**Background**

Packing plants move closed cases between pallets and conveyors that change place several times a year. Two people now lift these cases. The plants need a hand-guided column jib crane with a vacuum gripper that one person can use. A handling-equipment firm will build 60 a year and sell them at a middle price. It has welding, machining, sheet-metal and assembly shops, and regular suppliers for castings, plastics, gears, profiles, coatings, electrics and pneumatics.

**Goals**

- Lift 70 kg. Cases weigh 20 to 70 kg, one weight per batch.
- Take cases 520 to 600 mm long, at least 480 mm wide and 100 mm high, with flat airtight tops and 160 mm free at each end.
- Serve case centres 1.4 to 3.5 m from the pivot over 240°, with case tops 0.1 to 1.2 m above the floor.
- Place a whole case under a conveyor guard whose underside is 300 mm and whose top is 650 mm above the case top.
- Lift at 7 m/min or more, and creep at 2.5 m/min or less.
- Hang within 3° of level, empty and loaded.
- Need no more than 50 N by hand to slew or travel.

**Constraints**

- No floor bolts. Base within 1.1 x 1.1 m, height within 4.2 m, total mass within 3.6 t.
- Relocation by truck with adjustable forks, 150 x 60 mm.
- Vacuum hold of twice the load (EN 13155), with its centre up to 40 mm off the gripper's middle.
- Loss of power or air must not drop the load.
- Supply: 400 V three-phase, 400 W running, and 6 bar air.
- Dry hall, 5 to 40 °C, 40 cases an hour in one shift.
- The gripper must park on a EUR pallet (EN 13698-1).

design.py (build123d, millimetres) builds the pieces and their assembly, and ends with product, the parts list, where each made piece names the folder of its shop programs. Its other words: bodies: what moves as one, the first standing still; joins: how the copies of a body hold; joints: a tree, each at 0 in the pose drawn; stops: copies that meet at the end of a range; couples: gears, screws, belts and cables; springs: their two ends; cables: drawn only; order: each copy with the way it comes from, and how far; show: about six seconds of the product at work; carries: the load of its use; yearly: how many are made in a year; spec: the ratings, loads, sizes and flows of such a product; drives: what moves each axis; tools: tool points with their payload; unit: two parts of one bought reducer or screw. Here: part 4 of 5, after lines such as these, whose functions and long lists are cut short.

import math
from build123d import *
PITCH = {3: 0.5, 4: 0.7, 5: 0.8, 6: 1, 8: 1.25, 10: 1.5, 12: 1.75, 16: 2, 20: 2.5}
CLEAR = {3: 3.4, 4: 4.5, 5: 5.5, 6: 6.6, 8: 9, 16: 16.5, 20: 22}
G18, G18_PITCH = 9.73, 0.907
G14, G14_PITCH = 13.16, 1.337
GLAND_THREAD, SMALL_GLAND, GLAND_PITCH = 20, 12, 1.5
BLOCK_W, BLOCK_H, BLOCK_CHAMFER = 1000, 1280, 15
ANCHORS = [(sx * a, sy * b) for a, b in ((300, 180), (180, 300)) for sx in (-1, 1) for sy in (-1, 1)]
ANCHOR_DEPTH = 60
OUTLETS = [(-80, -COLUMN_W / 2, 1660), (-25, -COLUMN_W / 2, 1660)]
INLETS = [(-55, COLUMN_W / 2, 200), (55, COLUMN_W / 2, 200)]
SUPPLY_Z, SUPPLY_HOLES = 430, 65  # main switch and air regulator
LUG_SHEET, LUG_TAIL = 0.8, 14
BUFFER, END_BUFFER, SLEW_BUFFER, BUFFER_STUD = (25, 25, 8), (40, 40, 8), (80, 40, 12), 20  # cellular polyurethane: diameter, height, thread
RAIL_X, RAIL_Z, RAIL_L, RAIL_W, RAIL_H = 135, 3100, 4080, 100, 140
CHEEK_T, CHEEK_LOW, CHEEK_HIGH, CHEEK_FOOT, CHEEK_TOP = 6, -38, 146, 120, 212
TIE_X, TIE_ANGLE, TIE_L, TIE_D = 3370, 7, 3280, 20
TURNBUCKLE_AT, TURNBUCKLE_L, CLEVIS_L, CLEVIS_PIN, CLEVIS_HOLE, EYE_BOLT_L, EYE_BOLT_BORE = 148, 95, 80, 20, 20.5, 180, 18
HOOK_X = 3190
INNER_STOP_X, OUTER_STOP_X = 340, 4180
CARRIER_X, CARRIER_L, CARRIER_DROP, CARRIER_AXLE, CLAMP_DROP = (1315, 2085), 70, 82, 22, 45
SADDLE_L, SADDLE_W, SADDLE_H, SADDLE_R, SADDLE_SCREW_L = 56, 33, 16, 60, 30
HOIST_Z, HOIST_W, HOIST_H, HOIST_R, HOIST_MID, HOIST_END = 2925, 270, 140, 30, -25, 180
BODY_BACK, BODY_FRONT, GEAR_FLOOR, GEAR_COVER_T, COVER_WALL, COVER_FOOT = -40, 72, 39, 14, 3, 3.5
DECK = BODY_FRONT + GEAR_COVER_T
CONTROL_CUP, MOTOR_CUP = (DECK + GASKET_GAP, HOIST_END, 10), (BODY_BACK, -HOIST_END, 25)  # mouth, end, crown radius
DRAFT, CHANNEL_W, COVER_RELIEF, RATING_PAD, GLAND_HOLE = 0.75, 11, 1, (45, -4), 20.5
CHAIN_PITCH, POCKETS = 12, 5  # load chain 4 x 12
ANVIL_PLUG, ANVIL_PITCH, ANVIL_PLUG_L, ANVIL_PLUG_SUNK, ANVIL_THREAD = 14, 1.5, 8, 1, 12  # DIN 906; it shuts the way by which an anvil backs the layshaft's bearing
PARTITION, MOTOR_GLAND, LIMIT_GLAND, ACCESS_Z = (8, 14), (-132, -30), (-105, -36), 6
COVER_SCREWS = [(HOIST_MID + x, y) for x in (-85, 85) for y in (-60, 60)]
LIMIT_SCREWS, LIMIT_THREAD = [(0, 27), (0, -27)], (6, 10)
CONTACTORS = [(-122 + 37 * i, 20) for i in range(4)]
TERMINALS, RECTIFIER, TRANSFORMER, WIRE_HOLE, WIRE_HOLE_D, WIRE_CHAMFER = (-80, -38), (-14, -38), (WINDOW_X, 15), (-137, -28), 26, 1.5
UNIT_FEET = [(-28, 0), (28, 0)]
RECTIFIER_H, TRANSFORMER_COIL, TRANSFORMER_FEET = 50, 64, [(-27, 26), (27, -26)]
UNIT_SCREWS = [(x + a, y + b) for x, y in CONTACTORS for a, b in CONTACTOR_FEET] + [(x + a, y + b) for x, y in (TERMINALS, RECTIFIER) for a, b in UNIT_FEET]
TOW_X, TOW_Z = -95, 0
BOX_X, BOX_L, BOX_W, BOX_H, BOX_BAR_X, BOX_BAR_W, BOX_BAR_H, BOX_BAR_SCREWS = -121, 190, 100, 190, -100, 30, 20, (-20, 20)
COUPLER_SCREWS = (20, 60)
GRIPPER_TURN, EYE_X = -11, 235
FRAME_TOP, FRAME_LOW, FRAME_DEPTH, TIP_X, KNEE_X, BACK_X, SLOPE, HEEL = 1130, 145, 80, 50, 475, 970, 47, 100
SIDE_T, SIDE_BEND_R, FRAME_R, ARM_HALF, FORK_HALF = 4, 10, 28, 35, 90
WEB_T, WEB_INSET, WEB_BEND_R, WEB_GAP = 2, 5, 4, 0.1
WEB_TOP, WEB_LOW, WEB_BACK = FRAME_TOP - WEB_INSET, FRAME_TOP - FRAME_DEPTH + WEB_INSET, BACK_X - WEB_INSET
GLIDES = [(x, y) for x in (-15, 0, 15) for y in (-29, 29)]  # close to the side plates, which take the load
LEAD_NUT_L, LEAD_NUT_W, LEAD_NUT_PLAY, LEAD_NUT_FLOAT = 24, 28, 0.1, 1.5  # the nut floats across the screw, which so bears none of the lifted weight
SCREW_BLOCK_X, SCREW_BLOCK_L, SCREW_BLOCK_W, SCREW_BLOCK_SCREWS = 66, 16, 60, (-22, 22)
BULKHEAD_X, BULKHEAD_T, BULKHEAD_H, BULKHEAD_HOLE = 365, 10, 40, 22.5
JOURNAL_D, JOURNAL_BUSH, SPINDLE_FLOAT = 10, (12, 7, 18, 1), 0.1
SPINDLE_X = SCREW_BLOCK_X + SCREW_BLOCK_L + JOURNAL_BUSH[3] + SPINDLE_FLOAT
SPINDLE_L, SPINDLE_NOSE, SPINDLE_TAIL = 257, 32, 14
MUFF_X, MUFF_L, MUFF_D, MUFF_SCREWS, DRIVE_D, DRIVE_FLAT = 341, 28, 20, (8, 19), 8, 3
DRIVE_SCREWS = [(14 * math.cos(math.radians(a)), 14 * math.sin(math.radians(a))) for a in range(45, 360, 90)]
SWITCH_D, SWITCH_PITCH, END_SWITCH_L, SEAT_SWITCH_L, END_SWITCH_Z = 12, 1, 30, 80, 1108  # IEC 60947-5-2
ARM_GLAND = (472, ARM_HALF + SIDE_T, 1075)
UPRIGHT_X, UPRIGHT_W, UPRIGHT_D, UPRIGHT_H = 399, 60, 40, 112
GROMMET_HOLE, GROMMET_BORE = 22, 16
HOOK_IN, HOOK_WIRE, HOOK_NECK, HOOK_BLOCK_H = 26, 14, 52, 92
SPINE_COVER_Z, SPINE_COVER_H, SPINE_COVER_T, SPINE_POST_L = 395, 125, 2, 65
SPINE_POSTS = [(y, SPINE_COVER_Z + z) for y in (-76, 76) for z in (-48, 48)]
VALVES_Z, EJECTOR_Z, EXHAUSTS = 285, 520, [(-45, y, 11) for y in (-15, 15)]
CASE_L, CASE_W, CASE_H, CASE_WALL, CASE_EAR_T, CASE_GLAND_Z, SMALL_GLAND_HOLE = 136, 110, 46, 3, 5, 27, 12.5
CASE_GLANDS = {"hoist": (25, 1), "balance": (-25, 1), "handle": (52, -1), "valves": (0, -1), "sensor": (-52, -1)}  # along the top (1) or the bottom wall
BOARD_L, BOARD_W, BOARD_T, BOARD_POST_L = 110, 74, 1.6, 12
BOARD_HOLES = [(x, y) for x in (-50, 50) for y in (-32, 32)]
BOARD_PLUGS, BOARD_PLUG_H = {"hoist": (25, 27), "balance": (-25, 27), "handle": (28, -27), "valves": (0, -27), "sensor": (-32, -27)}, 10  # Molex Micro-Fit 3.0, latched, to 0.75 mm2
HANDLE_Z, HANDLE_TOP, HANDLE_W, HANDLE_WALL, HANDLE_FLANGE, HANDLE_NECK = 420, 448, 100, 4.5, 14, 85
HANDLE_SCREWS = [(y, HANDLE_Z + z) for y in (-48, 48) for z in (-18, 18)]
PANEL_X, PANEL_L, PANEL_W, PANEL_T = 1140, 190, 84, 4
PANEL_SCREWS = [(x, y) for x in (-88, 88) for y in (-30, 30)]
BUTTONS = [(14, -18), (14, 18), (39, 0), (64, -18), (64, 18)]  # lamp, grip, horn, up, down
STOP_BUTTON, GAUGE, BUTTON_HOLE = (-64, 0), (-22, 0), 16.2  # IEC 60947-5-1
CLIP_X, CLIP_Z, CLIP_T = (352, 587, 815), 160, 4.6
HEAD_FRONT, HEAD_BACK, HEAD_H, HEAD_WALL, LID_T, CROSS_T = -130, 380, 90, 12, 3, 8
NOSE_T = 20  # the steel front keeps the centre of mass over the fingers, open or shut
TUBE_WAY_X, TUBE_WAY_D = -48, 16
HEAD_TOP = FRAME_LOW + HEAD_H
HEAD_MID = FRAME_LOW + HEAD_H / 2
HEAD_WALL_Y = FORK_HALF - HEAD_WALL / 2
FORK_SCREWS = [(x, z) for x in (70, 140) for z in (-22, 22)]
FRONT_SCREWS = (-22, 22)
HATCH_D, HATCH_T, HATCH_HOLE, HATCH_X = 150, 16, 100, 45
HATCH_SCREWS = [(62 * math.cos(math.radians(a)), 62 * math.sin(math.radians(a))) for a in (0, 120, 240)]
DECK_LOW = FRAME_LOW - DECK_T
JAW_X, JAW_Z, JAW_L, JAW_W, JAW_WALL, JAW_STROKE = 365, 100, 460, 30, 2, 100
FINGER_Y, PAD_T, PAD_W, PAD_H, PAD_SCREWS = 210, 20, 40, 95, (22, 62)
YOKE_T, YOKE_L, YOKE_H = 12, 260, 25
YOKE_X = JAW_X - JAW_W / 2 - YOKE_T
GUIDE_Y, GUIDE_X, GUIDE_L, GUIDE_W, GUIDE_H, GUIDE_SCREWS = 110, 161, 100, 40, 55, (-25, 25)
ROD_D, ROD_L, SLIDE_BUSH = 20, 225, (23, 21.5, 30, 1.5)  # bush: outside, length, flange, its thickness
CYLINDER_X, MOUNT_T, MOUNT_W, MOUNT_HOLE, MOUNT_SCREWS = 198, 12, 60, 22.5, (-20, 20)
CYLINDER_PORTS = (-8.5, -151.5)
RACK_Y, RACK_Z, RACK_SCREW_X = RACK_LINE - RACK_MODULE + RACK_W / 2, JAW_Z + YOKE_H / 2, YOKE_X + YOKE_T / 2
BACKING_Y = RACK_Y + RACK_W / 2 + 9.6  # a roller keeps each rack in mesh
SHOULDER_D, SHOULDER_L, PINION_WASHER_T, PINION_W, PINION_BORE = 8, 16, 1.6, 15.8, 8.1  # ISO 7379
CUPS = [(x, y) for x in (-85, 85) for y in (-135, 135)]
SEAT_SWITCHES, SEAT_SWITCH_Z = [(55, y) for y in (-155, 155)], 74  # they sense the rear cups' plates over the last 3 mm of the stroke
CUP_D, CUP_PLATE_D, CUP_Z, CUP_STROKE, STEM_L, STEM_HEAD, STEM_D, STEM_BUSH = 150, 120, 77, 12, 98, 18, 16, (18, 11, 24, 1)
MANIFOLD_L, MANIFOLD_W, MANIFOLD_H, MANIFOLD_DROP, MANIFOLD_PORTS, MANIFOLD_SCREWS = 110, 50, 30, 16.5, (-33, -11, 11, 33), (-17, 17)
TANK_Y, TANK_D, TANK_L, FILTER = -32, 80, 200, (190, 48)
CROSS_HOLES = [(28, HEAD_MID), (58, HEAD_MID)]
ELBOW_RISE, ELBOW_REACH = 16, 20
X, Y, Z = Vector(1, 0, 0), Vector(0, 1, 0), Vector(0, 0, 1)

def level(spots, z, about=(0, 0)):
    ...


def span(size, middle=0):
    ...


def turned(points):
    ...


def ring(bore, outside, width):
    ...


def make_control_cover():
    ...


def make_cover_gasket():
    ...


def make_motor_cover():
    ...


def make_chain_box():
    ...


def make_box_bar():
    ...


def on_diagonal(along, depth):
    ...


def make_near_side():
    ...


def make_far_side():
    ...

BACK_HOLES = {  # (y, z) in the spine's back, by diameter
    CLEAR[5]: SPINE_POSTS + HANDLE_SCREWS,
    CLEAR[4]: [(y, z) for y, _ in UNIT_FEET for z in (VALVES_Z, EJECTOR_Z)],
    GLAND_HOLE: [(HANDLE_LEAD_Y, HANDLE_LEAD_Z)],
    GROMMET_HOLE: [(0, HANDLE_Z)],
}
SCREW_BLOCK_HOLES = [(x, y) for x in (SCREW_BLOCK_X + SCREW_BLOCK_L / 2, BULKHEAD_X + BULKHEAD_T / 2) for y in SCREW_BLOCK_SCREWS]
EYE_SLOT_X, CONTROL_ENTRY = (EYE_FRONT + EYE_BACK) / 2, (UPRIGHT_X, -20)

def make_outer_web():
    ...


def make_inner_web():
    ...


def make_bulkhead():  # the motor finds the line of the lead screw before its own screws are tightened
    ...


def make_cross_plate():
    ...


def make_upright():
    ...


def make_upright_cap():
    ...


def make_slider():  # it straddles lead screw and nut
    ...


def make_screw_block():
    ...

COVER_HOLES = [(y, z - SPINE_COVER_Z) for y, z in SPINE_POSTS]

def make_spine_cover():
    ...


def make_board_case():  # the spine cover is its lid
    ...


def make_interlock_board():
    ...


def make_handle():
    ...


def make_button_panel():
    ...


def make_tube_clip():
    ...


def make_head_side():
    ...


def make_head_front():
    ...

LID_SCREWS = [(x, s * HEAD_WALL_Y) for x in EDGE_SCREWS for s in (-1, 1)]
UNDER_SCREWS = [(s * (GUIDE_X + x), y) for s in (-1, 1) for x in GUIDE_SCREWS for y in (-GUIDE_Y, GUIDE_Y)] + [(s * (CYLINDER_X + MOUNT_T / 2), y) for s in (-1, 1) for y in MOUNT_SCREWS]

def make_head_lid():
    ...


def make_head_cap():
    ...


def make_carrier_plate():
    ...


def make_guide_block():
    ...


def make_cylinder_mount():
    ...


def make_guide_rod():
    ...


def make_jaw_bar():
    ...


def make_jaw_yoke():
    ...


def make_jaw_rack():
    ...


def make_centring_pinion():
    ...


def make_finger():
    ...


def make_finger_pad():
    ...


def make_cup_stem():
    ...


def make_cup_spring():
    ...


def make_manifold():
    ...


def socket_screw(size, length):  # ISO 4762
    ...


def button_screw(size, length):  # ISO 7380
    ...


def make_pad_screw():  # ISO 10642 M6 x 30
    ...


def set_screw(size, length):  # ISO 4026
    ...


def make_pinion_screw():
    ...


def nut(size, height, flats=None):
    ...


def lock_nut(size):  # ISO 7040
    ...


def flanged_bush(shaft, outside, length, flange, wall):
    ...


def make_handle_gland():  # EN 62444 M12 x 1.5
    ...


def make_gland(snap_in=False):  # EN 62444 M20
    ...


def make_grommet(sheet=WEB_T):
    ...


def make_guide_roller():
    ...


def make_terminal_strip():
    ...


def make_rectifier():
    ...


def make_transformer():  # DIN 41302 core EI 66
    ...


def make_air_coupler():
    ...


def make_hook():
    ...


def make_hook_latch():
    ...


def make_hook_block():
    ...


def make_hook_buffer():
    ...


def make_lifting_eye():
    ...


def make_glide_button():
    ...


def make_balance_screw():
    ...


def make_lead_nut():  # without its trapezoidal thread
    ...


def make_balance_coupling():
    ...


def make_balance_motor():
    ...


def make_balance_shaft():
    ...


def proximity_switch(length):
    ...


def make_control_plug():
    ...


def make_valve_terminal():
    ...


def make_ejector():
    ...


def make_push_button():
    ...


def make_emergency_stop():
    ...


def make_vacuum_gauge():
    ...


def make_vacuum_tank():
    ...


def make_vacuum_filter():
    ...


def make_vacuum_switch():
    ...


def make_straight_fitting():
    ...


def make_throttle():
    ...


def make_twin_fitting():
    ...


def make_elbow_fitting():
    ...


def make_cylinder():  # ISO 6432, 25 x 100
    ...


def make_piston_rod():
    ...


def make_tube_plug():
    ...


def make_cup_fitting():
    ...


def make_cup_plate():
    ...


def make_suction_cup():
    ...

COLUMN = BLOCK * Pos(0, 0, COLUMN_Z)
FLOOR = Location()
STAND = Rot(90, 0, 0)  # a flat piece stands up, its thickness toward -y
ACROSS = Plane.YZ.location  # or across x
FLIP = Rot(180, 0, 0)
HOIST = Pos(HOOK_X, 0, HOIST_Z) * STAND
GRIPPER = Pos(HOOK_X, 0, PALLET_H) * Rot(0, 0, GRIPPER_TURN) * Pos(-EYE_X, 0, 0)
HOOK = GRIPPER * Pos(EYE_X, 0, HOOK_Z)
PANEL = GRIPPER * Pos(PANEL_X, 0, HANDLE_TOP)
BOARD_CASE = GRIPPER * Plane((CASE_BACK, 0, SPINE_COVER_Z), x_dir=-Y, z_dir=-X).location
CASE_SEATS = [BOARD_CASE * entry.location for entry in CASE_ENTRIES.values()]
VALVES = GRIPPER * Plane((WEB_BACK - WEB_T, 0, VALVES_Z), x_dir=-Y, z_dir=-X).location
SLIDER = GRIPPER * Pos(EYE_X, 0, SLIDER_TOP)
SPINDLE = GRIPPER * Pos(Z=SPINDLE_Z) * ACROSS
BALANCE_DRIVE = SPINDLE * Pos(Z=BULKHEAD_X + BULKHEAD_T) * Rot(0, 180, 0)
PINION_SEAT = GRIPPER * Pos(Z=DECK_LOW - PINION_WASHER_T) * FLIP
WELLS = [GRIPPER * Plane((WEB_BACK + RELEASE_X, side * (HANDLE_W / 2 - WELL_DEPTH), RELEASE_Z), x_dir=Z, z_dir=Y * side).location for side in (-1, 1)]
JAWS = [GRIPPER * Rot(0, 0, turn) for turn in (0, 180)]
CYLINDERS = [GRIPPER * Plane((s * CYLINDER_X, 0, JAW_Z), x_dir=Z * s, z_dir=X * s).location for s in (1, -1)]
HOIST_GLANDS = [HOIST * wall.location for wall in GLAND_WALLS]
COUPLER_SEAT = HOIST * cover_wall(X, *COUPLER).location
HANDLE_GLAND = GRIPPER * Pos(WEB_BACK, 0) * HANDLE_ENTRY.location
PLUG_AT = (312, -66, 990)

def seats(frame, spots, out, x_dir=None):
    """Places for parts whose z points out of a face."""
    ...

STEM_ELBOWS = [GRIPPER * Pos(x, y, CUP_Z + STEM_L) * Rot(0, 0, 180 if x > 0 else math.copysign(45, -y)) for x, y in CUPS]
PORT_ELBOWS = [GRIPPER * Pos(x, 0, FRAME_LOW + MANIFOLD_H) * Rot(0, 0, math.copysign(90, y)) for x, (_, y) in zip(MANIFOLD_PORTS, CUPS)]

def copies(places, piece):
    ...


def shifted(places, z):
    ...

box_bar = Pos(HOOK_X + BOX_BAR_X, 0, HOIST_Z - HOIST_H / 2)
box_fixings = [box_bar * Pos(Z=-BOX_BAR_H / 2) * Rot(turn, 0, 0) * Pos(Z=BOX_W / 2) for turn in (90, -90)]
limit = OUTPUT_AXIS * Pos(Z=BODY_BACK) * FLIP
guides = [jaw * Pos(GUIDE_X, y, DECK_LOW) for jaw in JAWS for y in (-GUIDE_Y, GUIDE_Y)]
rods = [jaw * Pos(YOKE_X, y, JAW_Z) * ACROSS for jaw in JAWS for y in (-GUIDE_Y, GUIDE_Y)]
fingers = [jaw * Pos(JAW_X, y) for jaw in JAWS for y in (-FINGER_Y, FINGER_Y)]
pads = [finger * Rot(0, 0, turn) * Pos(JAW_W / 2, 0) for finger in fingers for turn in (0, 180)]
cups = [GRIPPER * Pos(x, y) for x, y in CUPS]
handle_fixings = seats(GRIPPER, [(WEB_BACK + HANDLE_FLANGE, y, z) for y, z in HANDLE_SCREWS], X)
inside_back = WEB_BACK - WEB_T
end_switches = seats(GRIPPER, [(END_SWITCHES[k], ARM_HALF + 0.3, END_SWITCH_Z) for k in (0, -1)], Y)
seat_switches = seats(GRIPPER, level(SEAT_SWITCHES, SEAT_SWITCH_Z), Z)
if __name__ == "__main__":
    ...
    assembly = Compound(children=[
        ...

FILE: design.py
        HOIST * Pos(*TERMINALS, DECK) * make_terminal_strip(),  # Terminal strip-1

        HOIST * Pos(*RECTIFIER, DECK) * make_rectifier(),  # Rectifier-1
        HOIST * Pos(*TRANSFORMER, BODY_FRONT) * FLIP * make_transformer(),  # Transformer-1
        *copies(seats(HOIST, level(UNIT_SCREWS, DECK + 4), Z) + seats(HOIST, level(TRANSFORMER_FEET, BODY_FRONT - 4, TRANSFORMER), -Z) + seats(limit, level(LIMIT_SCREWS, 4), Z), socket_screw(4, 10)),  # Unit screw
        HOIST * Pos(Z=DECK) * make_cover_gasket(),  # Cover gasket-1
        HOIST * make_control_cover(),  # Control cover-1
        HOIST * make_motor_cover(),  # Motor cover-1
        *copies(seats(HOIST, level(COVER_SCREWS, CONTROL_CUP[0] + COVER_FOOT), Z), socket_screw(5, 30)),  # Control cover screw
        *copies(seats(HOIST, level(COVER_SCREWS, BODY_BACK - COVER_FOOT), -Z), socket_screw(5, 16)),  # Motor cover screw
        *copies(HOIST_GLANDS + seats(HOIST, [(*MOTOR_GLAND, PARTITION[0])], -Z), make_gland()),  # Hoist gland
        *copies(seats(HOIST, [(*LIMIT_GLAND, PARTITION[0])], -Z) + CASE_SEATS[1:] + seats(GRIPPER, [ARM_GLAND], Y), make_handle_gland()),  # Lead gland
        *copies(shifted(HOIST_GLANDS, -COVER_WALL - 5) + shifted(CASE_SEATS[:1], -CASE_WALL - 5), nut(GLAND_THREAD, 5, 26)),  # Gland nut
        COUPLER_SEAT * make_air_coupler(),  # Air coupler-1
        *copies([COUPLER_SEAT * Pos(0, y, 20) for y in COUPLER_SCREWS], socket_screw(5, 30)),  # Coupler screw
        *copies([COUPLER_SEAT * Pos(0, y, -COVER_WALL) * FLIP for y in COUPLER_SCREWS], lock_nut(5)),  # Coupler nut
        box_bar * make_box_bar(),  # Box bar-1
        *copies([box_bar * Pos(0, y, -BOX_BAR_H) * FLIP for y in BOX_BAR_SCREWS], socket_screw(6, 30)),  # Box bar screw
        box_bar * Pos(BOX_X - BOX_BAR_X, 0) * make_chain_box(),  # Chain box-1
        *copies(box_fixings, ring(6.4, 12, 1.6)),  # Box washer
        *copies(shifted(box_fixings, 1.6), button_screw(6, 16)),  # Box screw

        HOOK * make_hook_block(),  # Hook block-1
        HOOK * make_hook_buffer(),  # Hook buffer-1
        HOOK * Pos(Z=HOOK_NECK - 9) * ring(12.2, 26, 9),  # Hook bearing-1
        HOOK * make_hook(),  # Hook-1
        HOOK * make_hook_latch(),  # Hook latch-1
        SLIDER * make_lifting_eye(),  # Lifting eye-1
        SLIDER * make_slider(),  # Slider-1
        *copies(seats(SLIDER, level(GLIDES, 0), Z), make_glide_button()),  # Glide button
        SPINDLE * Pos(Z=EYE_X - LEAD_NUT_L / 2) * make_lead_nut(),  # Lead nut-1
        SPINDLE * Pos(Z=SPINDLE_X) * make_balance_screw(),  # Balance screw-1
        SPINDLE * Pos(Z=SCREW_BLOCK_X - JOURNAL_BUSH[3] - SPINDLE_FLOAT) * FLIP * lock_nut(JOURNAL_D),  # Balance nut-1
        *copies([SPINDLE * Pos(Z=SCREW_BLOCK_X) * FLIP, SPINDLE * Pos(Z=SCREW_BLOCK_X + SCREW_BLOCK_L)], flanged_bush(JOURNAL_D, *JOURNAL_BUSH)),  # Balance bush
        SPINDLE * Pos(Z=MUFF_X) * make_balance_coupling(),  # Balance coupling-1
        *copies(seats(SPINDLE, [(0, DRIVE_FLAT + 6, MUFF_X + z) for z in MUFF_SCREWS], Y), set_screw(4, 6)),  # Coupling screw
        BALANCE_DRIVE * make_balance_motor(),  # Balance motor-1
        BALANCE_DRIVE * make_balance_shaft(),  # Balance shaft-1
        *copies(seats(SPINDLE, level(DRIVE_SCREWS, BULKHEAD_X), -Z), socket_screw(3, 16)),  # Drive screw
        GRIPPER * Pos(SCREW_BLOCK_X + SCREW_BLOCK_L / 2, 0, WEB_LOW + WEB_T) * make_screw_block(),  # Screw block-1
        *copies(seats(GRIPPER, level(SCREW_BLOCK_HOLES, WEB_LOW), -Z), button_screw(5, 12)),  # Block screw
        *copies(end_switches, proximity_switch(END_SWITCH_L)),  # End switch
        *copies(seat_switches, proximity_switch(SEAT_SWITCH_L)),  # Seat switch
        *copies(shifted(end_switches, SIDE_T - 0.3) + shifted(seat_switches, FRAME_LOW - SEAT_SWITCH_Z), nut(SWITCH_D, 4, 17)),  # Switch nut

        GRIPPER * make_near_side(),  # Near side-1
        GRIPPER * make_far_side(),  # Far side-1
        GRIPPER * make_outer_web(),  # Outer web-1
        GRIPPER * make_inner_web(),  # Inner web-1
        GRIPPER * Pos(BULKHEAD_X + BULKHEAD_T / 2, 0, WEB_LOW + WEB_T) * make_bulkhead(),  # Bulkhead-1
        GRIPPER * Pos(HEAD_BACK, 0) * ACROSS * make_cross_plate(),  # Cross plate-1
        GRIPPER * Pos(UPRIGHT_X, 0, WEB_TOP) * make_upright(),  # Upright-1
        GRIPPER * Pos(UPRIGHT_X, 0, WEB_TOP + UPRIGHT_H) * make_upright_cap(),  # Upright cap-1
        *copies(seats(GRIPPER, [(UPRIGHT_X - 10, 0, WEB_TOP + UPRIGHT_H + WEB_T)], Z) + seats(GRIPPER, [(*CONTROL_ENTRY, WEB_LOW)], -Z) + seats(GRIPPER, [(WEB_BACK, y, z) for y, z in BACK_HOLES[GLAND_HOLE]], X), make_gland(snap_in=True)),  # Frame gland
        *copies(seats(GRIPPER, [(WEB_BACK, y, z) for y, z in BACK_HOLES[GROMMET_HOLE]], X), make_grommet()),  # Grommet
        *copies(seats(GRIPPER, [(HEAD_BACK + CROSS_T, y, z) for y, z in CROSS_HOLES], X), make_grommet(CROSS_T)),  # Head grommet
        GRIPPER * Pos(*PLUG_AT) * make_control_plug(),  # Control plug-1
        VALVES * make_valve_terminal(),  # Valve terminal-1
        *copies(seats(VALVES, EXHAUSTS, -X), make_throttle()),  # Throttle
        *copies(seats(GRIPPER, [(inside_back, 0, EJECTOR_Z)], -X, -Y), make_ejector()),  # Ejector
        *copies(seats(GRIPPER, [(WEB_BACK, y, z) for y, z in BACK_HOLES[CLEAR[4]]], X), button_screw(4, 10)),  # Valve screw
        *copies(seats(GRIPPER, [(inside_back, y, z) for y, z in SPINE_POSTS], -X), nut(5, SPINE_POST_L)),  # Spine post
        BOARD_CASE * make_board_case(),  # Board case-1
        CASE_SEATS[0] * make_gland(),  # Case gland-1
        *copies(shifted(CASE_SEATS[1:], -CASE_WALL - 5), nut(SMALL_GLAND, 5, 17)),  # Lead gland nut
        BOARD_CASE * Pos(Z=CASE_H) * make_spine_cover(),  # Spine cover-1
        *copies(seats(GRIPPER, [(WEB_BACK, y, z) for y, z in SPINE_POSTS], X) + seats(BOARD_CASE, level(COVER_HOLES, CASE_H + SPINE_COVER_T), Z), button_screw(5, 16)),  # Spine screw
        *copies(seats(BOARD_CASE, level(BOARD_HOLES, CASE_WALL), Z), nut(3, BOARD_POST_L)),  # Board post
        BOARD_CASE * Pos(Z=CASE_WALL + BOARD_POST_L) * make_interlock_board(),  # Interlock board-1
        *copies(seats(BOARD_CASE, level(BOARD_HOLES, 0), -Z) + seats(BOARD_CASE, level(BOARD_HOLES, CASE_WALL + BOARD_POST_L + BOARD_T), Z), button_screw(3, 6)),  # Board screw
        GRIPPER * Pos(WEB_BACK, 0) * make_handle(),  # Handle-1
        *copies(seats(GRIPPER, [(inside_back, y, z) for y, z in HANDLE_SCREWS], -X), socket_screw(5, 25)),  # Handle screw
        *copies(handle_fixings, ring(5.3, 10, 1)),  # Handle washer
        *copies(shifted(handle_fixings, 1), lock_nut(5)),  # Handle nut
        HANDLE_GLAND * make_handle_gland(),  # Handle gland-1
        HANDLE_GLAND * Pos(Z=-HANDLE_WALL - 5) * nut(12, 5, 17),  # Handle gland nut-1
        *copies(seats(PANEL, level(PANEL_SCREWS, 0), Z), turned([(4, 0), (4, -8), (5, -8), (5, 0)])),  # Panel insert
        PANEL * make_button_panel(),  # Button panel-1
        *copies(seats(PANEL, level(PANEL_SCREWS, PANEL_T), Z), button_screw(4, 12)),  # Panel screw
        PANEL * Pos(*BUTTONS[0], PANEL_T) * make_push_button(),  # Vacuum lamp-1
        *copies([PANEL * Pos(*BUTTONS[1], PANEL_T), *WELLS], make_push_button()),  # Push button
        PANEL * Pos(*BUTTONS[2], PANEL_T) * make_push_button(),  # Vacuum horn-1
        *copies(seats(PANEL, level(BUTTONS[3:], PANEL_T), Z), make_push_button()),  # Hoist button
        *copies(seats(PANEL, level([*BUTTONS, STOP_BUTTON], 0), -Z) + shifted(WELLS, -PANEL_T - 4), nut(16, 4, 19)),  # Button nut
        PANEL * Pos(*STOP_BUTTON, PANEL_T) * make_emergency_stop(),  # Emergency stop-1
        PANEL * Pos(*GAUGE, PANEL_T) * make_vacuum_gauge(),  # Vacuum gauge-1
        *copies([GRIPPER * Pos(x, -FORK_HALF - SIDE_T, CLIP_Z) * STAND for x in CLIP_X], make_tube_clip()),  # Tube clip
        *copies(seats(GRIPPER, [(x, -FORK_HALF - SIDE_T - CLIP_T, CLIP_Z + 16) for x in CLIP_X], -Y), button_screw(4, 8)),  # Clip screw

        *copies([GRIPPER * Pos(Z=HEAD_MID) * Rot(turn, 0, 0) * Pos(Z=HEAD_WALL_Y) for turn in (90, -90)], make_head_side()),  # Head side
        *copies([s for side in (-1, 1) for s in seats(GRIPPER, [(x, side * (FORK_HALF + SIDE_T), HEAD_MID + z) for x, z in FORK_SCREWS], Y * side)], button_screw(8, 16)),  # Fork screw
        GRIPPER * Pos(HEAD_FRONT - NOSE_T, 0, HEAD_MID) * ACROSS * make_head_front(),  # Head front-1
        *copies(seats(GRIPPER, [(HEAD_FRONT - NOSE_T, s * HEAD_WALL_Y, HEAD_MID + z) for s in (-1, 1) for z in FRONT_SCREWS], -X), button_screw(5, 30)),  # Front screw
        GRIPPER * Pos(Z=HEAD_TOP) * make_head_lid(),  # Head lid-1
        GRIPPER * Pos(HATCH_X, 0, HEAD_TOP + LID_T) * make_head_cap(),  # Head cap-1
        *copies(seats(GRIPPER, level(LID_SCREWS, HEAD_TOP + LID_T), Z) + seats(GRIPPER, level(HATCH_SCREWS, HEAD_TOP, (HATCH_X, 0)), -Z), button_screw(5, 12)),  # Lid screw
        GRIPPER * Pos(Z=DECK_LOW) * make_carrier_plate(),  # Carrier plate-1
        *copies(seats(GRIPPER, level(LID_SCREWS[:6], DECK_LOW), -Z), socket_screw(5, 20)),  # Carrier screw
        *copies(guides, make_guide_block()),  # Guide block
        *copies([s for guide in guides for side in (1, -1) for s in seats(guide, [(side * GUIDE_L / 2, 0, JAW_Z - DECK_LOW)], X * side)], flanged_bush(ROD_D, *SLIDE_BUSH)),  # Guide bush
        *copies([jaw * Pos(CYLINDER_X + MOUNT_T / 2, 0, DECK_LOW) for jaw in JAWS], make_cylinder_mount()),  # Cylinder mount
        *copies(seats(GRIPPER, level(UNDER_SCREWS, FRAME_LOW), Z), button_screw(6, 20)),  # Guide screw
        *copies(CYLINDERS, make_cylinder()),  # Cylinder
        *copies(CYLINDERS, make_piston_rod()),  # Piston rod
        *copies(shifted(CYLINDERS, MOUNT_T), nut(22, 8, 27)),  # Cylinder nut
        *copies(shifted(CYLINDERS, YOKE_X - CYLINDER_X - 5), nut(10, 5)),  # Piston nut
        *copies(seats(CYLINDERS[0], [(0, 15, z) for z in CYLINDER_PORTS], Y, X), make_twin_fitting()),  # Twin fitting
        *copies(seats(CYLINDERS[1], [(0, 15, z) for z in CYLINDER_PORTS], Y, X) + seats(GRIPPER, [(MANIFOLD_L / 2, 0, FRAME_LOW + 12)], X), make_straight_fitting()),  # Straight fitting
        *copies(rods, make_guide_rod()),  # Guide rod
        *copies(shifted(rods, YOKE_T), socket_screw(8, 25)),  # Rod screw
        *copies([jaw * Pos(JAW_X, JAW_L / 2, JAW_Z) * STAND for jaw in JAWS], make_jaw_bar()),  # Jaw bar
        *copies([jaw * Pos(YOKE_X, 0, JAW_Z) for jaw in JAWS], make_jaw_yoke()),  # Jaw yoke
        *copies(shifted(JAWS, RACK_Z), make_jaw_rack()),  # Jaw rack
        *copies([jaw * Pos(RACK_SCREW_X, RACK_Y, RACK_Z - YOKE_H) * FLIP for jaw in JAWS], socket_screw(5, 35)),  # Rack screw
        *copies([jaw * Pos(0, BACKING_Y, DECK_LOW) for jaw in JAWS], make_guide_roller()),  # Backing roller
        PINION_SEAT * Pos(Z=-PINION_WASHER_T) * ring(6.4, 12, PINION_WASHER_T),  # Pinion washer-1
        PINION_SEAT * make_pinion_screw(),  # Pinion screw-1
        PINION_SEAT * Pos(Z=SHOULDER_L - PINION_W) * make_centring_pinion(),  # Centring pinion-1
        *copies([jaw * Pos(JAW_X, 0, JAW_Z) * Rot(turn, 0, 0) * Pos(Z=JAW_L / 2) for jaw in JAWS for turn in (90, -90)], make_tube_plug()),  # Tube plug
        *copies(fingers, make_finger()),  # Finger
        *copies(pads, make_finger_pad()),  # Finger pad
        *copies([pad * Pos(PAD_T - 0.3, 0, z) * ACROSS for pad in pads for z in PAD_SCREWS], make_pad_screw()),  # Pad screw
        *copies([cup * Pos(Z=DECK_LOW) * FLIP for cup in cups], flanged_bush(STEM_D, *STEM_BUSH)),  # Stem bush
        *copies(shifted(cups, CUP_Z), make_cup_stem()),  # Cup stem
        *copies(shifted(cups, CUP_Z + STEM_HEAD), make_cup_spring()),  # Cup spring
        *copies(shifted(cups, FRAME_LOW) + shifted(cups, FRAME_LOW + 8), nut(STEM_D, 8)),  # Stem nut
        *copies(shifted(cups, CUP_Z), make_cup_fitting()),  # Cup fitting
        *copies(shifted(cups, CUP_Z), make_cup_plate()),  # Cup plate
        *copies(shifted(cups, CUP_Z), make_suction_cup()),  # Suction cup
        *copies(STEM_ELBOWS + PORT_ELBOWS, make_elbow_fitting()),  # Elbow fitting
        GRIPPER * Pos(Z=FRAME_LOW) * make_manifold(),  # Manifold-1
        *copies([GRIPPER * Pos(0, y, FRAME_LOW + MANIFOLD_H) for y in MANIFOLD_SCREWS], socket_screw(5, 40)),  # Manifold screw
        *copies(seats(GRIPPER, [(-MANIFOLD_L / 2, 0, FRAME_LOW + 12)], -X), make_vacuum_switch()),  # Vacuum switch
        GRIPPER * Pos(*FILTER, FRAME_LOW) * make_vacuum_filter(),  # Vacuum filter-1
        *copies(seats(GRIPPER, level(UNIT_FEET, FRAME_LOW + 4, FILTER), Z), socket_screw(4, 12)),  # Filter screw
        *copies(seats(GRIPPER, [(HEAD_BACK, TANK_Y, HEAD_MID)], -X, -Y), make_vacuum_tank()),  # Vacuum tank
        GRIPPER * Pos(HEAD_BACK + CROSS_T, TANK_Y, HEAD_MID) * ACROSS * socket_screw(8, 20),  # Tank screw-1
    ])


# ======================================================================== product
def each(name, first, last=None):
    return [f"{name}-{k}" for k in (range(first, last + 1) if last else range(1, first + 1))]


def at(frame, *point):
    return [round(v, 3) for v in (frame * Pos(*point)).position]


def toward(frame, way):
    return [round(v, 6) for v in (frame * Pos(Vector(way).normalized())).position - frame.position]


def put(names, way=None, travel=40, frame=FLOOR, **more):
    step = {"put": [names] if isinstance(names, str) else names, **more}
    return step if way is None else {**step, "from": toward(frame, way), "travel": travel}


def route(frame, *moves):
    return [[round(v * move.length, 3) for v in toward(frame, move)] for move in moves]


def group(name, *steps):
    return {"group": name, "steps": list(steps)}


def joined(how, names, others):
    """Each copy to its share of the others."""
    names, others = ([v] if isinstance(v, str) else v for v in (names, others))
    return [[name, others[k * len(others) // len(names)], how] for k, name in enumerate(names)]


def joint(name, kind, on, moves, frame, point, axis, limits=None, **more):
    return {"name": name, "type": kind, "on": on, "moves": moves, "at": at(frame, *point), "axis": toward(frame, axis), **({"range": limits} if limits else {}), **more}


def thread(male, size, start, end, pitch=None, **more):
    start, end = (p if isinstance(p, tuple) else (0, 0, p) for p in (start, end))
    return {"male": male, "d": size, "pitch": pitch or PITCH[size], "from": list(start), "to": list(end), **more}


def made(material, finish, *names, **more):
    return {name: {"folder": name.lower().replace(" ", "_"), "material": material, "finish": finish, **more} for name in names}


def unit(name, material, finish, grams=None, *threads, **more):
    return {"bought": name, "material": material, "finish": finish, **({"grams": grams} if grams else {}), **({"threads": list(threads)} if threads else {}), **more}


def cable(diameter, finish, *legs):
    """Each leg is a body, a frame and its points; a point may end in the way that the cable runs there."""
    points = [(body, Vector(at(frame, *p[:3])), toward(frame, p[3]) if len(p) > 3 else None) for body, frame, *spots in legs for p in spots]
    through = []
    for k, (body, point, way) in enumerate(points):
        steps = [b[1] - a[1] for a, b in zip(points[max(k - 1, 0):k + 1], points[max(k, 1):k + 2])]
        through.append([body, list(point), way or toward(FLOOR, sum((s.normalized() for s in steps), Vector()))])
    return {"d": diameter, "finish": finish, "through": through}


def festoon(y, k):
    """Up the inside of the column, round the pivot, and in three sags to the hoist."""
    (x0, back, z0), (x1, front, z1) = INLETS[k], OUTLETS[k]
    clamp, saddle_z, tow = RAIL_Z - CHEEK_T - CLAMP_DROP, RAIL_Z - CARRIER_DROP, HOIST_Z + HOIST_H / 2 + CLAMP_DROP
    sleeve = lambda x, z: [(x - 5, y, z, X), (x + 5, y, z, X)]
    return [("column", COLUMN, (x0, back + 35, SUPPLY_Z - 55, -Z), (x0, back + 85, z0 + 55, -Z), (x0, back + 30, z0, -Y), (x0, back - 15, z0, -Y), (x0, 20, z0 + 100, Z),
             (x1, -20, z1 - 100, Z), (x1, front + 15, z1, -Y), (x1, front - 30, z1, -Y), (x1 + 10, front - 75, z1 - 55)),
            ("jib", FLOOR, (205 + 50 * k, y + 15, 2740 + 70 * k, X), (270 + 55 * k, y, 2900, Z), (280, y, clamp - 40, Z), *sleeve(INNER_STOP_X, clamp), (580, y, 2790), (830, y, 2680, X)),
            ("carrier 1", FLOOR, (1120, y, 2850), *sleeve(CARRIER_X[0], saddle_z), (1480, y, 2790), (1690, y, 2665, X)),
            ("carrier 2", FLOOR, (1900, y, 2810), *sleeve(CARRIER_X[1], saddle_z), (2320, y, 2790), (2590, y, 2610, X)),
            ("trolley", FLOOR, (2880, y, 2860), (3005, y, 3012), *sleeve(HOOK_X + TOW_X, tow), (HOOK_X + TOW_X + SADDLE_L / 2, y, tow + 2))]


def coil(x, radius, turns, top=2660, low=1520):
    """A hanging spiral line; its weight opens the upper turns."""
    points = []
    for k in range(4 * turns + 1):
        share, turn = k / (4 * turns), math.pi / 2 * k
        points.append((x + radius * math.sin(turn), -60 - radius * math.cos(turn), top - (top - low) * share * (1.25 - 0.25 * share)))
    return [("trolley", FLOOR, *points[:2 * turns]), ("hook block", FLOOR, *points[2 * turns:])]


def down_the_frame(y, start):
    """Inside the diagonal, from the top arm to the spine."""
    return [(x, y, z) for x, z in (on_diagonal(along, FRAME_DEPTH / 2) for along in (start, 400, 640))]


def jaw_tube(k):
    """From the valve out under the heel, along the near arm and round the carrier to a cylinder port."""
    y, z, port = -FORK_HALF - SIDE_T - 3.5, CLIP_Z + 3.3 - 6.6 * k, CYLINDER_X + CYLINDER_PORTS[1 - k]
    valve = [(905, -28, VALVES_Z - 5 - 12 * k, -X), (860 + 8 * k, -28, 235, -Z), (850 + 8 * k, -35, 150, -Z), (880, -75, 118 - 8 * k), (880 + 8 * k, -112, 135 - 4 * k), (835, y, z, -X), (260, y, z, -X)]
    loop = [(260, y, z, -X), (195 + 12 * k, -150, 165), (150 + 14 * k, -245, 140), (110 + 25 * k, -262, 75), (port - 12, -200, 78 - 12 * k), (port - 10 + 10 * k, -110, 82 - 12 * k, Y), (port, -35, JAW_Z - 6, Y)]
    return [cable(6, "black plastic", ("frame", GRIPPER, *valve)), cable(6, "white plastic", ("frame", GRIPPER, *loop))]


def at_case(name):
    """A lead's way from its plug on the board out through its gland."""
    (x, y), (along, side) = BOARD_PLUGS[name], CASE_GLANDS[name]
    return ("frame", BOARD_CASE, (x, y, CASE_WALL + BOARD_POST_L + BOARD_T + BOARD_PLUG_H), *[(along, side * (CASE_W / 2 + out), CASE_GLAND_Z, Y * side) for out in (-12, 19)])


def cup_tube(k):
    """From the manifold through the head's side to a stem, bowed for its stroke."""
    x, y = CUPS[k]
    side = math.copysign(1, y)
    wall = [(TUBE_WAY_X + math.copysign(3.5, x), side * reach, HEAD_MID - 1.5, Y * side) for reach in span(HEAD_WALL, HEAD_WALL_Y)]
    return cable(6, "white plastic", ("frame", PORT_ELBOWS[k], (ELBOW_REACH, 0, ELBOW_RISE, X)), ("frame", GRIPPER, *wall, *[(-5, 130 * side, 168, X)] * (x > 0)), (f"cup {k + 1}", STEM_ELBOWS[k], (ELBOW_REACH, 0, ELBOW_RISE, -X)))


def seat_lead(x, y):
    side = math.copysign(1, y)
    wall = [(TUBE_WAY_X, side * reach, HEAD_MID + 5, Y * -side) for reach in span(HEAD_WALL, HEAD_WALL_Y)[::-1]]
    return in_gripper(3, "light grey plastic", (x, y, SEAT_SWITCH_Z + SEAT_SWITCH_L + 4, Z), (x - 35, y, 178, -X), (-38, 132 * side, 196), *wall, (-85, 40 * side, 185), (-102, 12 * side, 164), (-MANIFOLD_L / 2 - 30, 3 * side, FRAME_LOW + 12, X))


def in_hoist(diameter, finish, *points):
    return cable(diameter, finish, ("trolley", HOIST, *points))


def pole(contactor, k, side, way=Z):
    """A contactor's terminal: k counts the three main poles and then the fourth contact."""
    x, y = CONTACTORS[contactor]
    return (x - 12 + 8 * k, y + 15 * side, DECK + 42, way)


def bridge(colour, start, end, rise):
    a, b = pole(*start), pole(*end, -Z)
    return in_hoist(2.5, colour, a, ((a[0] + b[0]) / 2, (a[1] + b[1]) / 2, a[2] + rise), b)


def in_gripper(diameter, finish, *points):
    return cable(diameter, finish, ("frame", GRIPPER, *points))


GREEN, ZINC, ALU, BLACK, BLUE = "#0a9a3c paint", "zinc steel", "aluminium", "black plastic", "#2f6294 plastic"
S355, S235, AL6061, AL5052, CASE_STEEL, STAINLESS = "structural steel S355", "mild steel S235", "aluminium 6061-T6", "aluminium 5052-H32", "case-hardening steel 16MnCr5", "stainless steel 304"
MOTOR_NAME = "built-in induction motor 90 x 50, 400 V, 0.25 kW, pole-changing 2800/700 rpm, with thermal cut-out"
CLUTCH_NAME = "slip clutch 0.8 N m with coupling jaws and star, bore 6"
BRAKE_NAME = "spring-applied brake 2 N m, 24 V, bore 8, 76 x 37, flange"
LIMIT_NAME = "geared limit switch 25:1, two cams, 24 V"
HOOK_NAME = "swivel hook block 125 kg for 4 x 12 chain, with thrust bearing, buffer and latch"
CYLINDER_NAME = "round air cylinder ISO 6432 25 x 100, 295 N at 6 bar"
CUP_NAME = "vacuum suction plate 150 mm, flat, nitrile on aluminium, G1/4 male, 590 N at -60 kPa"
LEAD_SCREW_NAME = "lead screw Tr16 x 8 (P4) with square bronze nut, ends machined"
GEAR_MOTOR_NAME = "DC motor with 19:1 planetary gearhead, 36 x 90, 24 V 1 A, 300 rpm, 0.6 N m"
FITTING_THREAD = thread(True, G18, 0, -4.5, G18_PITCH)
GLAND = unit("cable gland M20 x 1.5", "PA6", BLACK, 10, thread(True, GLAND_THREAD, 0, -8, GLAND_PITCH))
EARTH_WIRE, LUG_END = "#9bc42a plastic", (LUG_TAIL, 0, 2.4)
PHASES = ("brown plastic", "black plastic", "grey plastic")
BALANCE_SPLIT = (498, 2, 1052)  # where the balance lead parts to motor and end switches
LIFT = 1220  # the upper limit stops the upright and its hose under the chain box
CHAIN_FEED = 2 * CHAIN_PITCH * POCKETS / 360  # mm a degree
CLEAR_OF_PALLET = {"hoist": 300 / CHAIN_FEED}
CLEAR_OF_BLOCK = {"hoist": LIFT / CHAIN_FEED, "swivel": -90 - GRIPPER_TURN}
OWN_KG, BLOCK_KG, PALLET_KG, PAYLOAD_KG = 360, 2900, 25, 70

PIECES = {
    **made(S355, GREEN, "Base plate", "Column", "Column cap", "Gusset", "Console plate", "Post", "Post plate", "Root lug", "Tie lug", "Stop bar", "Near side", "Far side", "Outer web", "Inner web"),
    **made(S235, GREEN, "Cross plate", "Upright", "Upright cap"),
    **made(S355, ZINC, "Shoe plate", "Shoe ear", "Cheek", "Bracket foot", "Bracket shelf", "Bracket rib", "Pull plate", "Tie foot", "Ear", "Tie rod", "Stop plate", "Trolley plate", "Striker plate", "Hanger plate"),
    **made("steel C45", ZINC, "Pivot pin", "Jaw rack"),
    **made("steel C45", "steel", "Axle", "Motor shaft", "Chain stripper"),
    **made("phosphor bronze", "bronze", "Thrust washer"),
    **made("aluminium 6063-T6", ALU, "Rail"),
    **made(AL6061, ALU, "Shoe spacer", "Stop block", "Buffer rod", "Bearing cap", "Front shield", "Motor tube", "Rear shield", "Box bar", "Screw block", "Bulkhead", "Head side", "Head cap", "Carrier plate", "Guide block", "Cylinder mount", "Manifold"),
    **made(AL6061, ALU, "Slider"),
    **made(AL6061, "#55585a paint", "Hoist body", "Gear cover"),
    **made(AL5052, ALU, "Head lid", "Spine cover"),
    **made(AL5052, "black paint", "Button panel"),
    **made(S235, "black paint", "Head front"),
    **made("PA12", BLACK, "End cap", "Line clamp", "Line saddle", "Cable carrier", "Handle", "Board case"),
    **made("PC-ABS V0", BLACK, "Control cover", "Motor cover"),
    **made("HDPE", BLACK, "Chain box"),
    **made("PA12", "white plastic", "Tube clip"),
    **made("PA6", "white plastic", "Roller"),
    **made("acetal (POM)", BLACK, "Chain guide", "Finger pad", "Centring pinion"),
    **made(CASE_STEEL, "steel", "Chain wheel", "Chain entry", "Layshaft", "Pinion shaft", "Slow gear", "Fast gear"),
    **made("hardened shaft steel", "steel", "Guide rod"),
    **made(STAINLESS, "stainless steel", "Jaw bar", "Jaw yoke", "Finger", "Cup stem", "Cup spring", "Shoe shim"),
    **made("foam", "black rubber", "Cover gasket"),
    **made("FR4", "green plastic", "Interlock board"),

    **{name: {"bought": standard, "finish": "steel" if "BEARING" in standard else ZINC} for name, standard in {
        "Anchor washer": "ISO7089 M20", "Anchor bolt": "ISO4017 M20x70", "Supply screw": "ISO4762 M5x12", "Pivot screw": "ISO4762 M8x20", "Rail screw": "ISO7380 M8x16", "Tie screw": "ISO4017 M8x30",
        "Tie nut": "ISO4032 M20", "Fork nut": "ISO7040 M16", "Clevis nut": "ISO7040 M20", "Cross washer": "ISO7089 M8", "Cross nut": "ISO7040 M8", "Entry screw": "ISO4762 M5x40", "Earth screw": "ISO4762 M5x6",
        "Tow screw": "ISO4762 M5x16", "Stop screw": "ISO4762 M8x25", "Clamp screw": "ISO4762 M5x12", "Wheel screw": "ISO4762 M8x55", "Wheel nut": "ISO7040 M8",
        "Carrier wheel": "BEARING 608", "Roller bearing inner": "BEARING 6001", "Roller bearing outer": "BEARING 6001", "Hanger screw": "ISO4762 M6x20", "Cover dowel": "ISO2338 5x16",
        "Gear cover screw": "ISO4762 M5x25", "Small bearing inner": "BEARING 608", "Small bearing outer": "BEARING 608", "Middle bearing inner": "BEARING 6000", "Middle bearing outer": "BEARING 6000",
        "Big bearing inner": "BEARING 6004", "Big bearing outer": "BEARING 6004", "Motor screw": "ISO4762 M5x120", "Cap screw": "ISO4762 M5x16", "Brake screw": "ISO4762 M4x45", "Unit screw": "ISO4762 M4x10",
        "Control cover screw": "ISO4762 M5x30", "Motor cover screw": "ISO4762 M5x16", "Coupler screw": "ISO4762 M5x30", "Box bar screw": "ISO4762 M6x30", "Box screw": "ISO7380 M6x16", "Box washer": "ISO7089 M6",
        "Balance nut": "ISO7040 M10", "Coupling screw": "ISO4026 M4x6", "Drive screw": "ISO4762 M3x16", "Front screw": "ISO7380 M5x30", "Rack screw": "ISO4762 M5x35", "Pinion washer": "ISO7089 M6",
        "Block screw": "ISO7380 M5x12", "Valve screw": "ISO7380 M4x10", "Spine screw": "ISO7380 M5x16", "Board screw": "ISO7380 M3x6", "Handle screw": "ISO4762 M5x25",
        "Handle washer": "ISO7089 M5", "Handle nut": "ISO7040 M5", "Coupler nut": "ISO7040 M5", "Panel screw": "ISO7380 M4x12", "Clip screw": "ISO7380 M4x8", "Fork screw": "ISO7380 M8x16", "Lid screw": "ISO7380 M5x12", "Carrier screw": "ISO4762 M5x20",
        "Guide screw": "ISO7380 M6x20", "Piston nut": "ISO4035 M10x1.25", "Rod screw": "ISO4762 M8x25", "Buffer stud": "ISO4026 M8x25", "Pad screw": "ISO10642 M6x30", "Stem nut": "ISO4035 M16x1", "Manifold screw": "ISO4762 M5x40",
        "Filter screw": "ISO4762 M4x12", "Tank screw": "ISO4762 M8x20"}.items()},
    "Ballast block": unit("precast reinforced concrete ballast block 1000 x 1000 x 1280 with M20 sockets", "concrete", "#b9b8b4 paint", 1000 * BLOCK_KG, *[thread(False, 20, (x, y, BLOCK_H), (x, y, BLOCK_H - ANCHOR_DEPTH)) for x, y in ANCHORS]),
    "Pallet": unit("EUR pallet 1200 x 800", "pine", "pine", 1000 * PALLET_KG, prop=True),
    "Parking block": unit("planed pine block 100 x 140, 200 long", "pine", "pine", 1400),
    "Main switch": unit("enclosed lockable main switch, 3-pole, 400 V 16 A, with 4 A fuses", "PC", "light grey plastic", 450),
    "Air regulator": unit("filter regulator G1/4 with gauge, 6 bar", "zinc", "dark grey paint", 380),
    "Column gland": GLAND,
    "Hoist gland": GLAND,
    "Gland nut": unit("lock nut M20 x 1.5 for a cable gland", "PA6", BLACK, None, thread(False, GLAND_THREAD, 0, 5, GLAND_PITCH)),
    "Panel insert": {"bought": "INSERT M4x8"},
    "Pivot bush": unit("flanged composite bush 30 x 34 x 16, flange 42", "mild steel strip with sintered bronze and PTFE lining", "tin-plated steel", 32),
    **{name: unit(f"cellular polyurethane buffer {d} x {h} on a steel base, stud M{size}", "TPU", "black rubber", grams, thread(True, size, 0, -BUFFER_STUD))
       for name, (d, h, size), grams in (("Buffer", BUFFER, 20), ("End buffer", END_BUFFER, 50), ("Slew buffer", SLEW_BUFFER, 260))},
    **{name: unit(f"hexagon bolt ISO 4014 M{size} x {length}, 8.8, plain shank", "alloy steel 42CrMo4", ZINC, None, thread(True, size, 2 * size + 6 - length, -length))
       for name, size, length in (("Fork bolt", 16, 80), ("Clevis bolt", CLEVIS_PIN, 80), ("Load bolt", 16, 70), ("Cross bolt", 8, 120))},
    "Fork washer": unit("hardened washer EN 14399-6, 17 x 30 x 4", "steel", ZINC),
    "Saddle screw": unit(f"thread-forming screw for plastics 5 x {SADDLE_SCREW_L}", "steel", ZINC, None, thread(True, 5, 0, -SADDLE_SCREW_L, -2.2)),
    "Cord ferrule": unit("ferrule EN 13411-3 for 4 mm cord", "aluminium", ALU),
    "Stator pin": unit("spring pin ISO 8752 4 x 8", "spring steel", "blackened steel"),
    "Lead sleeve": unit("push-in cable grommet, hole 14, bore 10", "rubber", "black rubber", 2),
    "Access plug": unit("blanking plug M20 x 1.5", "PA6", BLACK, 4, thread(True, GLAND_THREAD, 0, -8, GLAND_PITCH)),
    "Anvil plug": unit("hexagon socket pipe plug DIN 906 M14 x 1.5", "steel", ZINC, None, thread(True, ANVIL_PLUG, 0, -ANVIL_PLUG_L, ANVIL_PITCH)),
    "Shear pin": unit("spring pin ISO 8752 16 x 40", "spring steel", ZINC),
    "Fork shim": unit("shim ring DIN 988 16 x 22 x 0.5, thickness picked to fill the gap", "steel", "steel"),
    "Eye bush": unit("wrapped plain bush ISO 3547 16 x 18 x 20", "phosphor bronze", "bronze"),
    "End screw": unit("thread-forming screw for plastics 4 x 16", "steel", ZINC, None, thread(True, 4, 0, -16, -1.8)),
    "Earth lug": unit("ring terminal DIN 46234 5-2.5, for earth", "copper", "tin-plated steel"),
    "Slot nut": unit("flat slot nut M8, 22 x 16 x 6", "steel", ZINC, 14, thread(False, 8, 0, 6)),
    "Eye bolt": unit("eye bolt DIN 444 M20 x 180, left-hand, eye 18", "steel", ZINC, 560, thread(True, TIE_D, 100, EYE_BOLT_L, hand="left")),
    "Turnbuckle": unit("hexagon turnbuckle DIN 1479 M20, yellow zinc", "steel", "brass", 380, thread(False, TIE_D, 0, TURNBUCKLE_L / 2, hand="left"), thread(False, TIE_D, TURNBUCKLE_L / 2, TURNBUCKLE_L)),
    "Clevis": unit("clevis DIN 71752 G20 x 40, M20", "steel", ZINC, 560, thread(False, TIE_D, -CLEVIS_L, -40)),
    "Axle circlip": unit("external circlip DIN 471 12 x 1", "spring steel", "blackened steel", flexible=True),
    "Output circlip": unit("external circlip DIN 471 17 x 1", "spring steel", "blackened steel", flexible=True),
    "Pinion circlip": unit("external circlip DIN 471 8 x 0.8", "spring steel", "blackened steel", flexible=True),
    "Bearing circlip": unit("bore circlip DIN 472 42 x 1.75", "spring steel", "blackened steel", flexible=True),
    "Roller circlip": unit("bore circlip DIN 472 28 x 1.2", "spring steel", "blackened steel", flexible=True),
    **dict.fromkeys(("Guide roller", "Backing roller"), unit("stud-type track roller 19, M6", "steel", "steel", 18, thread(True, 6, 0, 11))),
    "Output seal": unit("shaft seal DIN 3760 25 x 35 x 5, NBR", "rubber NBR", "black rubber", 7),
    "Input seal": unit("shaft seal DIN 3760 8 x 16 x 5, NBR", "rubber NBR", "black rubber", 2),
    "Output key": unit("parallel key DIN 6885 A 5 x 5 x 14", "steel C45", "steel"),
    "Layshaft key": unit("parallel key DIN 6885 A 3 x 3 x 10", "steel C45", "steel"),
    "Input key": unit("parallel key DIN 6885 A 2 x 2 x 10", "steel C45", "steel"),
    "Guide pin": unit("spring pin ISO 8752 2.5 x 10", "spring steel", "blackened steel"),
    "Stripper pin": unit("spring pin ISO 8752 2.5 x 24", "spring steel", "blackened steel"),
    "Chain stop": unit("end stop for 4 x 12 chain", "steel", ZINC, 150),
    "Slip clutch": unit(CLUTCH_NAME, "steel", "blackened steel", 210),
    "Coupling star": unit(CLUTCH_NAME, "TPU", "red plastic", 6),
    "Coupling hub": unit("jaw coupling hub, bore 8", "aluminium", ALU, 30),
    "Stator": unit(MOTOR_NAME, "electrical steel and copper", "copper", 2100),
    "Rotor": unit(MOTOR_NAME, "electrical steel and aluminium", "steel", 620),
    "Fan": unit("motor cooling impeller 80, bore 10, with steel tolerance ring", "PP", "white plastic", 15),
    "Brake": unit(BRAKE_NAME, S235, ZINC, 760),
    "Brake disc": unit(BRAKE_NAME, "steel hub, aluminium disc with linings", "blackened steel", 55),
    "Limit switch": unit(LIMIT_NAME, "PA6", "yellow plastic", 110),
    "Limit spindle": unit(LIMIT_NAME, "steel", "steel", 15, thread(True, 6, -9, -17)),
    "Contactor": unit("mini contactor, 3 main poles 400 V 6 A, auxiliary contacts 1 NO + 1 NC, coil 24 V DC", "PA6", "light grey plastic", 160),
    "Speed contactor": unit("mini changeover contactor, main poles 2 NO + 2 NC 400 V 6 A, coil 24 V DC", "PA6", "light grey plastic", 160),
    "Terminal strip": unit("terminal block, 6 poles, 2.5 mm2, 450 V", "PA6", "grey plastic", 40),
    "Rectifier": unit("rectifier module 24 V AC to 24 V DC 3 A, smoothed (4700 uF) and regulated, with fuse and varistor", "PA6", "blue plastic", 80),
    "Transformer": unit("control transformer 400 V to 24 V, 63 VA, core EI 66/42", "electrical steel and copper", "dark grey paint", 1150),
    "Air coupler": unit("swivel hose coupler with shut-off, 10 mm to 8 mm, 10 bar", "aluminium", "white paint", 180),
    "Hook block": unit(HOOK_NAME, "steel", "#e0a040 paint", 380),
    "Hook buffer": unit(HOOK_NAME, "rubber", "black rubber", 80),
    "Hook bearing": unit(HOOK_NAME, "bearing steel", "steel", 22),
    "Hook": unit(HOOK_NAME, "alloy steel 42CrMo4", "blackened steel", 190),
    "Hook latch": unit(HOOK_NAME, "spring steel", ZINC, flexible=True),
    "Lifting eye": unit("lifting eye bolt DIN 580 M12", "steel", ZINC, 180, thread(True, 12, 0, -20.5)),
    "Balance screw": unit(LEAD_SCREW_NAME, "steel C45", "steel", 335, thread(True, JOURNAL_D, -17, -SPINDLE_NOSE)),
    "Lead nut": unit(LEAD_SCREW_NAME, "bronze", "bronze", 130),
    "Balance bush": unit("flanged plain bush 10 x 12 x 7, flange 18, plastic", "PA6", "dark grey plastic", 1),
    "Balance coupling": unit("set-screw coupling 20 x 28, bores 8", "aluminium", ALU, 20, *[thread(False, 4, (0, MUFF_D / 2, z), (0, DRIVE_D / 2, z)) for z in MUFF_SCREWS]),
    "Balance motor": unit(GEAR_MOTOR_NAME, "steel and zinc", "steel", 367, *[thread(False, 3, (x, y, 0), (x, y, -7)) for x, y in DRIVE_SCREWS]),
    "Balance shaft": unit(GEAR_MOTOR_NAME, "steel C45", "steel", 11),
    "Glide button": unit("press-in glide button 10 x 2, peg 5", "acetal (POM)", "white plastic"),
    **{name: unit(f"inductive switch M12 x {length}, 4 mm on all metals, PNP, NO + NC, 24 V 200 mA", "brass", "nickel", grams, thread(True, SWITCH_D, 0, length, SWITCH_PITCH))
       for name, length, grams in (("End switch", END_SWITCH_L, 18), ("Seat switch", SEAT_SWITCH_L, 40))},
    "Switch nut": unit("lock nut M12 x 1", "brass", "nickel", None, thread(False, SWITCH_D, 0, 4, SWITCH_PITCH)),
    "Pinion screw": unit("shoulder screw 8 x 16, M6, ISO 7379, 12.9", "alloy steel 12.9", "blackened steel", 13.5, thread(True, 6, 0, -11)),
    "Throttle": unit("exhaust throttle G1/8 with silencer and lock nut", "brass", "brass", 14, FITTING_THREAD),
    "Case gland": GLAND,
    "Grommet": unit("rubber grommet, hole 22, bore 16, sheet 3", "rubber", "black rubber", 2),
    "Head grommet": unit("rubber grommet, hole 22, bore 16, plate 8", "rubber", "black rubber", 3),
    "Frame gland": unit("snap-in cable gland M20, for walls of 1 to 4 and cables of 7 to 13", "PA6", BLACK, 10),
    **dict.fromkeys(("Handle gland", "Lead gland"), unit("cable gland M12 x 1.5, long thread", "PA6", BLACK, 4, thread(True, SMALL_GLAND, 0, -12, GLAND_PITCH))),
    **dict.fromkeys(("Handle gland nut", "Lead gland nut"), unit("lock nut M12 x 1.5 for a cable gland", "PA6", BLACK, None, thread(False, SMALL_GLAND, 0, 5, GLAND_PITCH))),
    "Control plug": unit("keyed 12-pole plug with angled coupling, 24 V, IP65", "PA6", "#5a4640 plastic", 220),
    "Valve terminal": unit("pneumatic valve terminal, 24 V 2 W: 5/3 closed-centre valve, sequence valve, latching vacuum valve with changeover contact; push-in 6", "aluminium", "black paint", 520,
                           *[thread(False, 4, (x, y, 0), (x, y, 10)) for x, y in UNIT_FEET], *[thread(False, G18, (x, y, z), (x + 7, y, z), G18_PITCH) for x, y, z in EXHAUSTS]),
    "Ejector": unit("vacuum ejector 60 l/min, -85 kPa, with check valve, silencer and pneumatic air-saving control", "PA6", BLACK, 260, *[thread(False, 4, (x, y, 0), (x, y, 10)) for x, y in UNIT_FEET]),
    "Spine post": unit("hexagon standoff M5 x 65", "steel", ZINC, 20, thread(False, 5, 0, SPINE_POST_L)),
    "Board post": unit("hexagon standoff M3 x 12", "brass", "nickel", 2, thread(False, 3, 0, BOARD_POST_L)),
    "Vacuum lamp": unit("LED pilot lamp 16 mm, green, 24 V", "PC", "green plastic", 12, thread(True, 16, 0, -14, 1)),
    "Vacuum horn": unit("panel buzzer 16 mm with red flashing light, 90 dB, 24 V 30 mA", "PC", "red plastic", 12, thread(True, 16, 0, -14, 1)),
    "Push button": unit("sealed push button M16 x 1, momentary, 24 V 3 A", "PA6", "dark grey plastic", 14, thread(True, 16, 0, -14, 1)),
    "Hoist button": unit("sealed two-step push button M16 x 1, momentary, 24 V 3 A", "PA6", "dark grey plastic", 16, thread(True, 16, 0, -14, 1)),
    "Button nut": unit("serrated panel nut M16 x 1", "brass", "nickel", None, thread(False, 16, 0, 4, 1)),
    "Emergency stop": unit("emergency stop button M16 x 1, head 30, twist release, 2 NC", "PA6", "red plastic", 25, thread(True, 16, 0, -14, 1)),
    "Vacuum gauge": unit("flat vacuum gauge 40, -1 to 0 bar, G1/8 with tube stem", "steel", "black paint", 55, thread(True, G18, 0, -10, G18_PITCH)),
    "Guide bush": unit("flanged plain bush 20 x 23 x 21.5, flange 30, plastic", "PA6", "dark grey plastic", 4),
    "Stem bush": unit("flanged plain bush 16 x 18 x 11, flange 24, plastic", "PA6", "dark grey plastic", 1),
    "Cylinder": unit(CYLINDER_NAME, "stainless steel 304 and aluminium", ALU, 213, thread(True, 22, 0, 22, 1.5), *[thread(False, G18, (0, 15, z), (0, 10, z), G18_PITCH) for z in CYLINDER_PORTS]),
    "Piston rod": unit(CYLINDER_NAME, "stainless steel", "chrome", 137, thread(True, 10, 28 + JAW_STROKE, 50 + JAW_STROKE, 1.25)),
    "Cylinder nut": unit("nose nut M22 x 1.5", "steel", ZINC, None, thread(False, 22, 0, 8, 1.5)),
    "Twin fitting": unit("push-in Y fitting G1/8, two 6 mm tubes", "brass", "nickel", 16, FITTING_THREAD),
    "Straight fitting": unit("push-in fitting G1/8, 6 mm tube", "brass", "nickel", 9, FITTING_THREAD),
    "Elbow fitting": unit("push-in elbow G1/8, 6 mm tube, swivelling", "brass", "nickel", 12, FITTING_THREAD),
    "Tube plug": unit("ribbed tube plug 30 x 30", "LDPE", BLACK, 5),
    "Cup fitting": unit(CUP_NAME, "brass", "nickel", 26, thread(True, G14, 0, 9.5, G14_PITCH)),
    "Cup plate": unit(CUP_NAME, "aluminium", ALU, 130),
    "Suction cup": unit(CUP_NAME, "nitrile rubber", "#a9adb0 plastic", 90),
    "Vacuum switch": unit("vacuum switch G1/8, closes at -60 kPa, 24 V", "brass", "nickel", 40, thread(True, G18, 0, -6, G18_PITCH)),
    "Vacuum filter": unit("vacuum filter, push-in 6", "PC", "light grey plastic", 60),
    "Vacuum tank": unit("air reservoir 0.8 l, two push-in ports", "stainless steel", "stainless steel", 750, thread(False, 8, 0, 14)),
}

BODIES = {
    "column": ["Ballast block-1"],
    "jib": ["Post-1", *each("Post plate", 2), *each("Pivot bush", 2), "Root lug-1", "Tie lug-1", "Stop bar-1", *each("Slew buffer", 2), "Buffer-1", "End buffer-1", "Rail-1", "Shoe plate-1", *each("Shoe ear", 2), *each("Cheek", 2), "Shoe spacer-1",
            "Bracket foot-1", "Bracket shelf-1", "Bracket rib-1", "Pull plate-1", *each("Slot nut", 22), *each("Rail screw", 22), "Tie foot-1", *each("Tie screw", 4), *each("Ear", 2), "Eye bolt-1", "Turnbuckle-1",
            "Tie rod-1", *each("Tie nut", 2), "Clevis-1", *each("Fork bolt", 2), *each("Fork nut", 2), "Clevis bolt-1", "Clevis nut-1", *each("Fork shim", 4), *each("Shear pin", 3), "Eye bush-1", "Earth lug-3", "Earth screw-3",
            "End cap-1", "End screw-1", "Buffer rod-1", "Buffer stud-1", *each("Stop block", 2), *each("Stop plate", 2), *each("Stop screw", 4), "Line clamp-1", *each("Clamp screw", 2),
            "Line saddle-1", "Saddle screw-1", "Cross bolt-1", *each("Cross washer", 2), "Cross nut-1", *each("Shoe shim", 2), *each("Fork washer", 2), "Cord ferrule-1"],
    **{f"carrier {k}": [f"Cable carrier-{k}", f"Line saddle-{k + 2}", f"Saddle screw-{k + 2}", *each("Wheel screw", 2 * k - 1, 2 * k), *each("Wheel nut", 2 * k - 1, 2 * k), *each("Carrier wheel", 4 * k - 3, 4 * k)] for k in (1, 2)},  # each wheel is a bearing whose outer ring turns
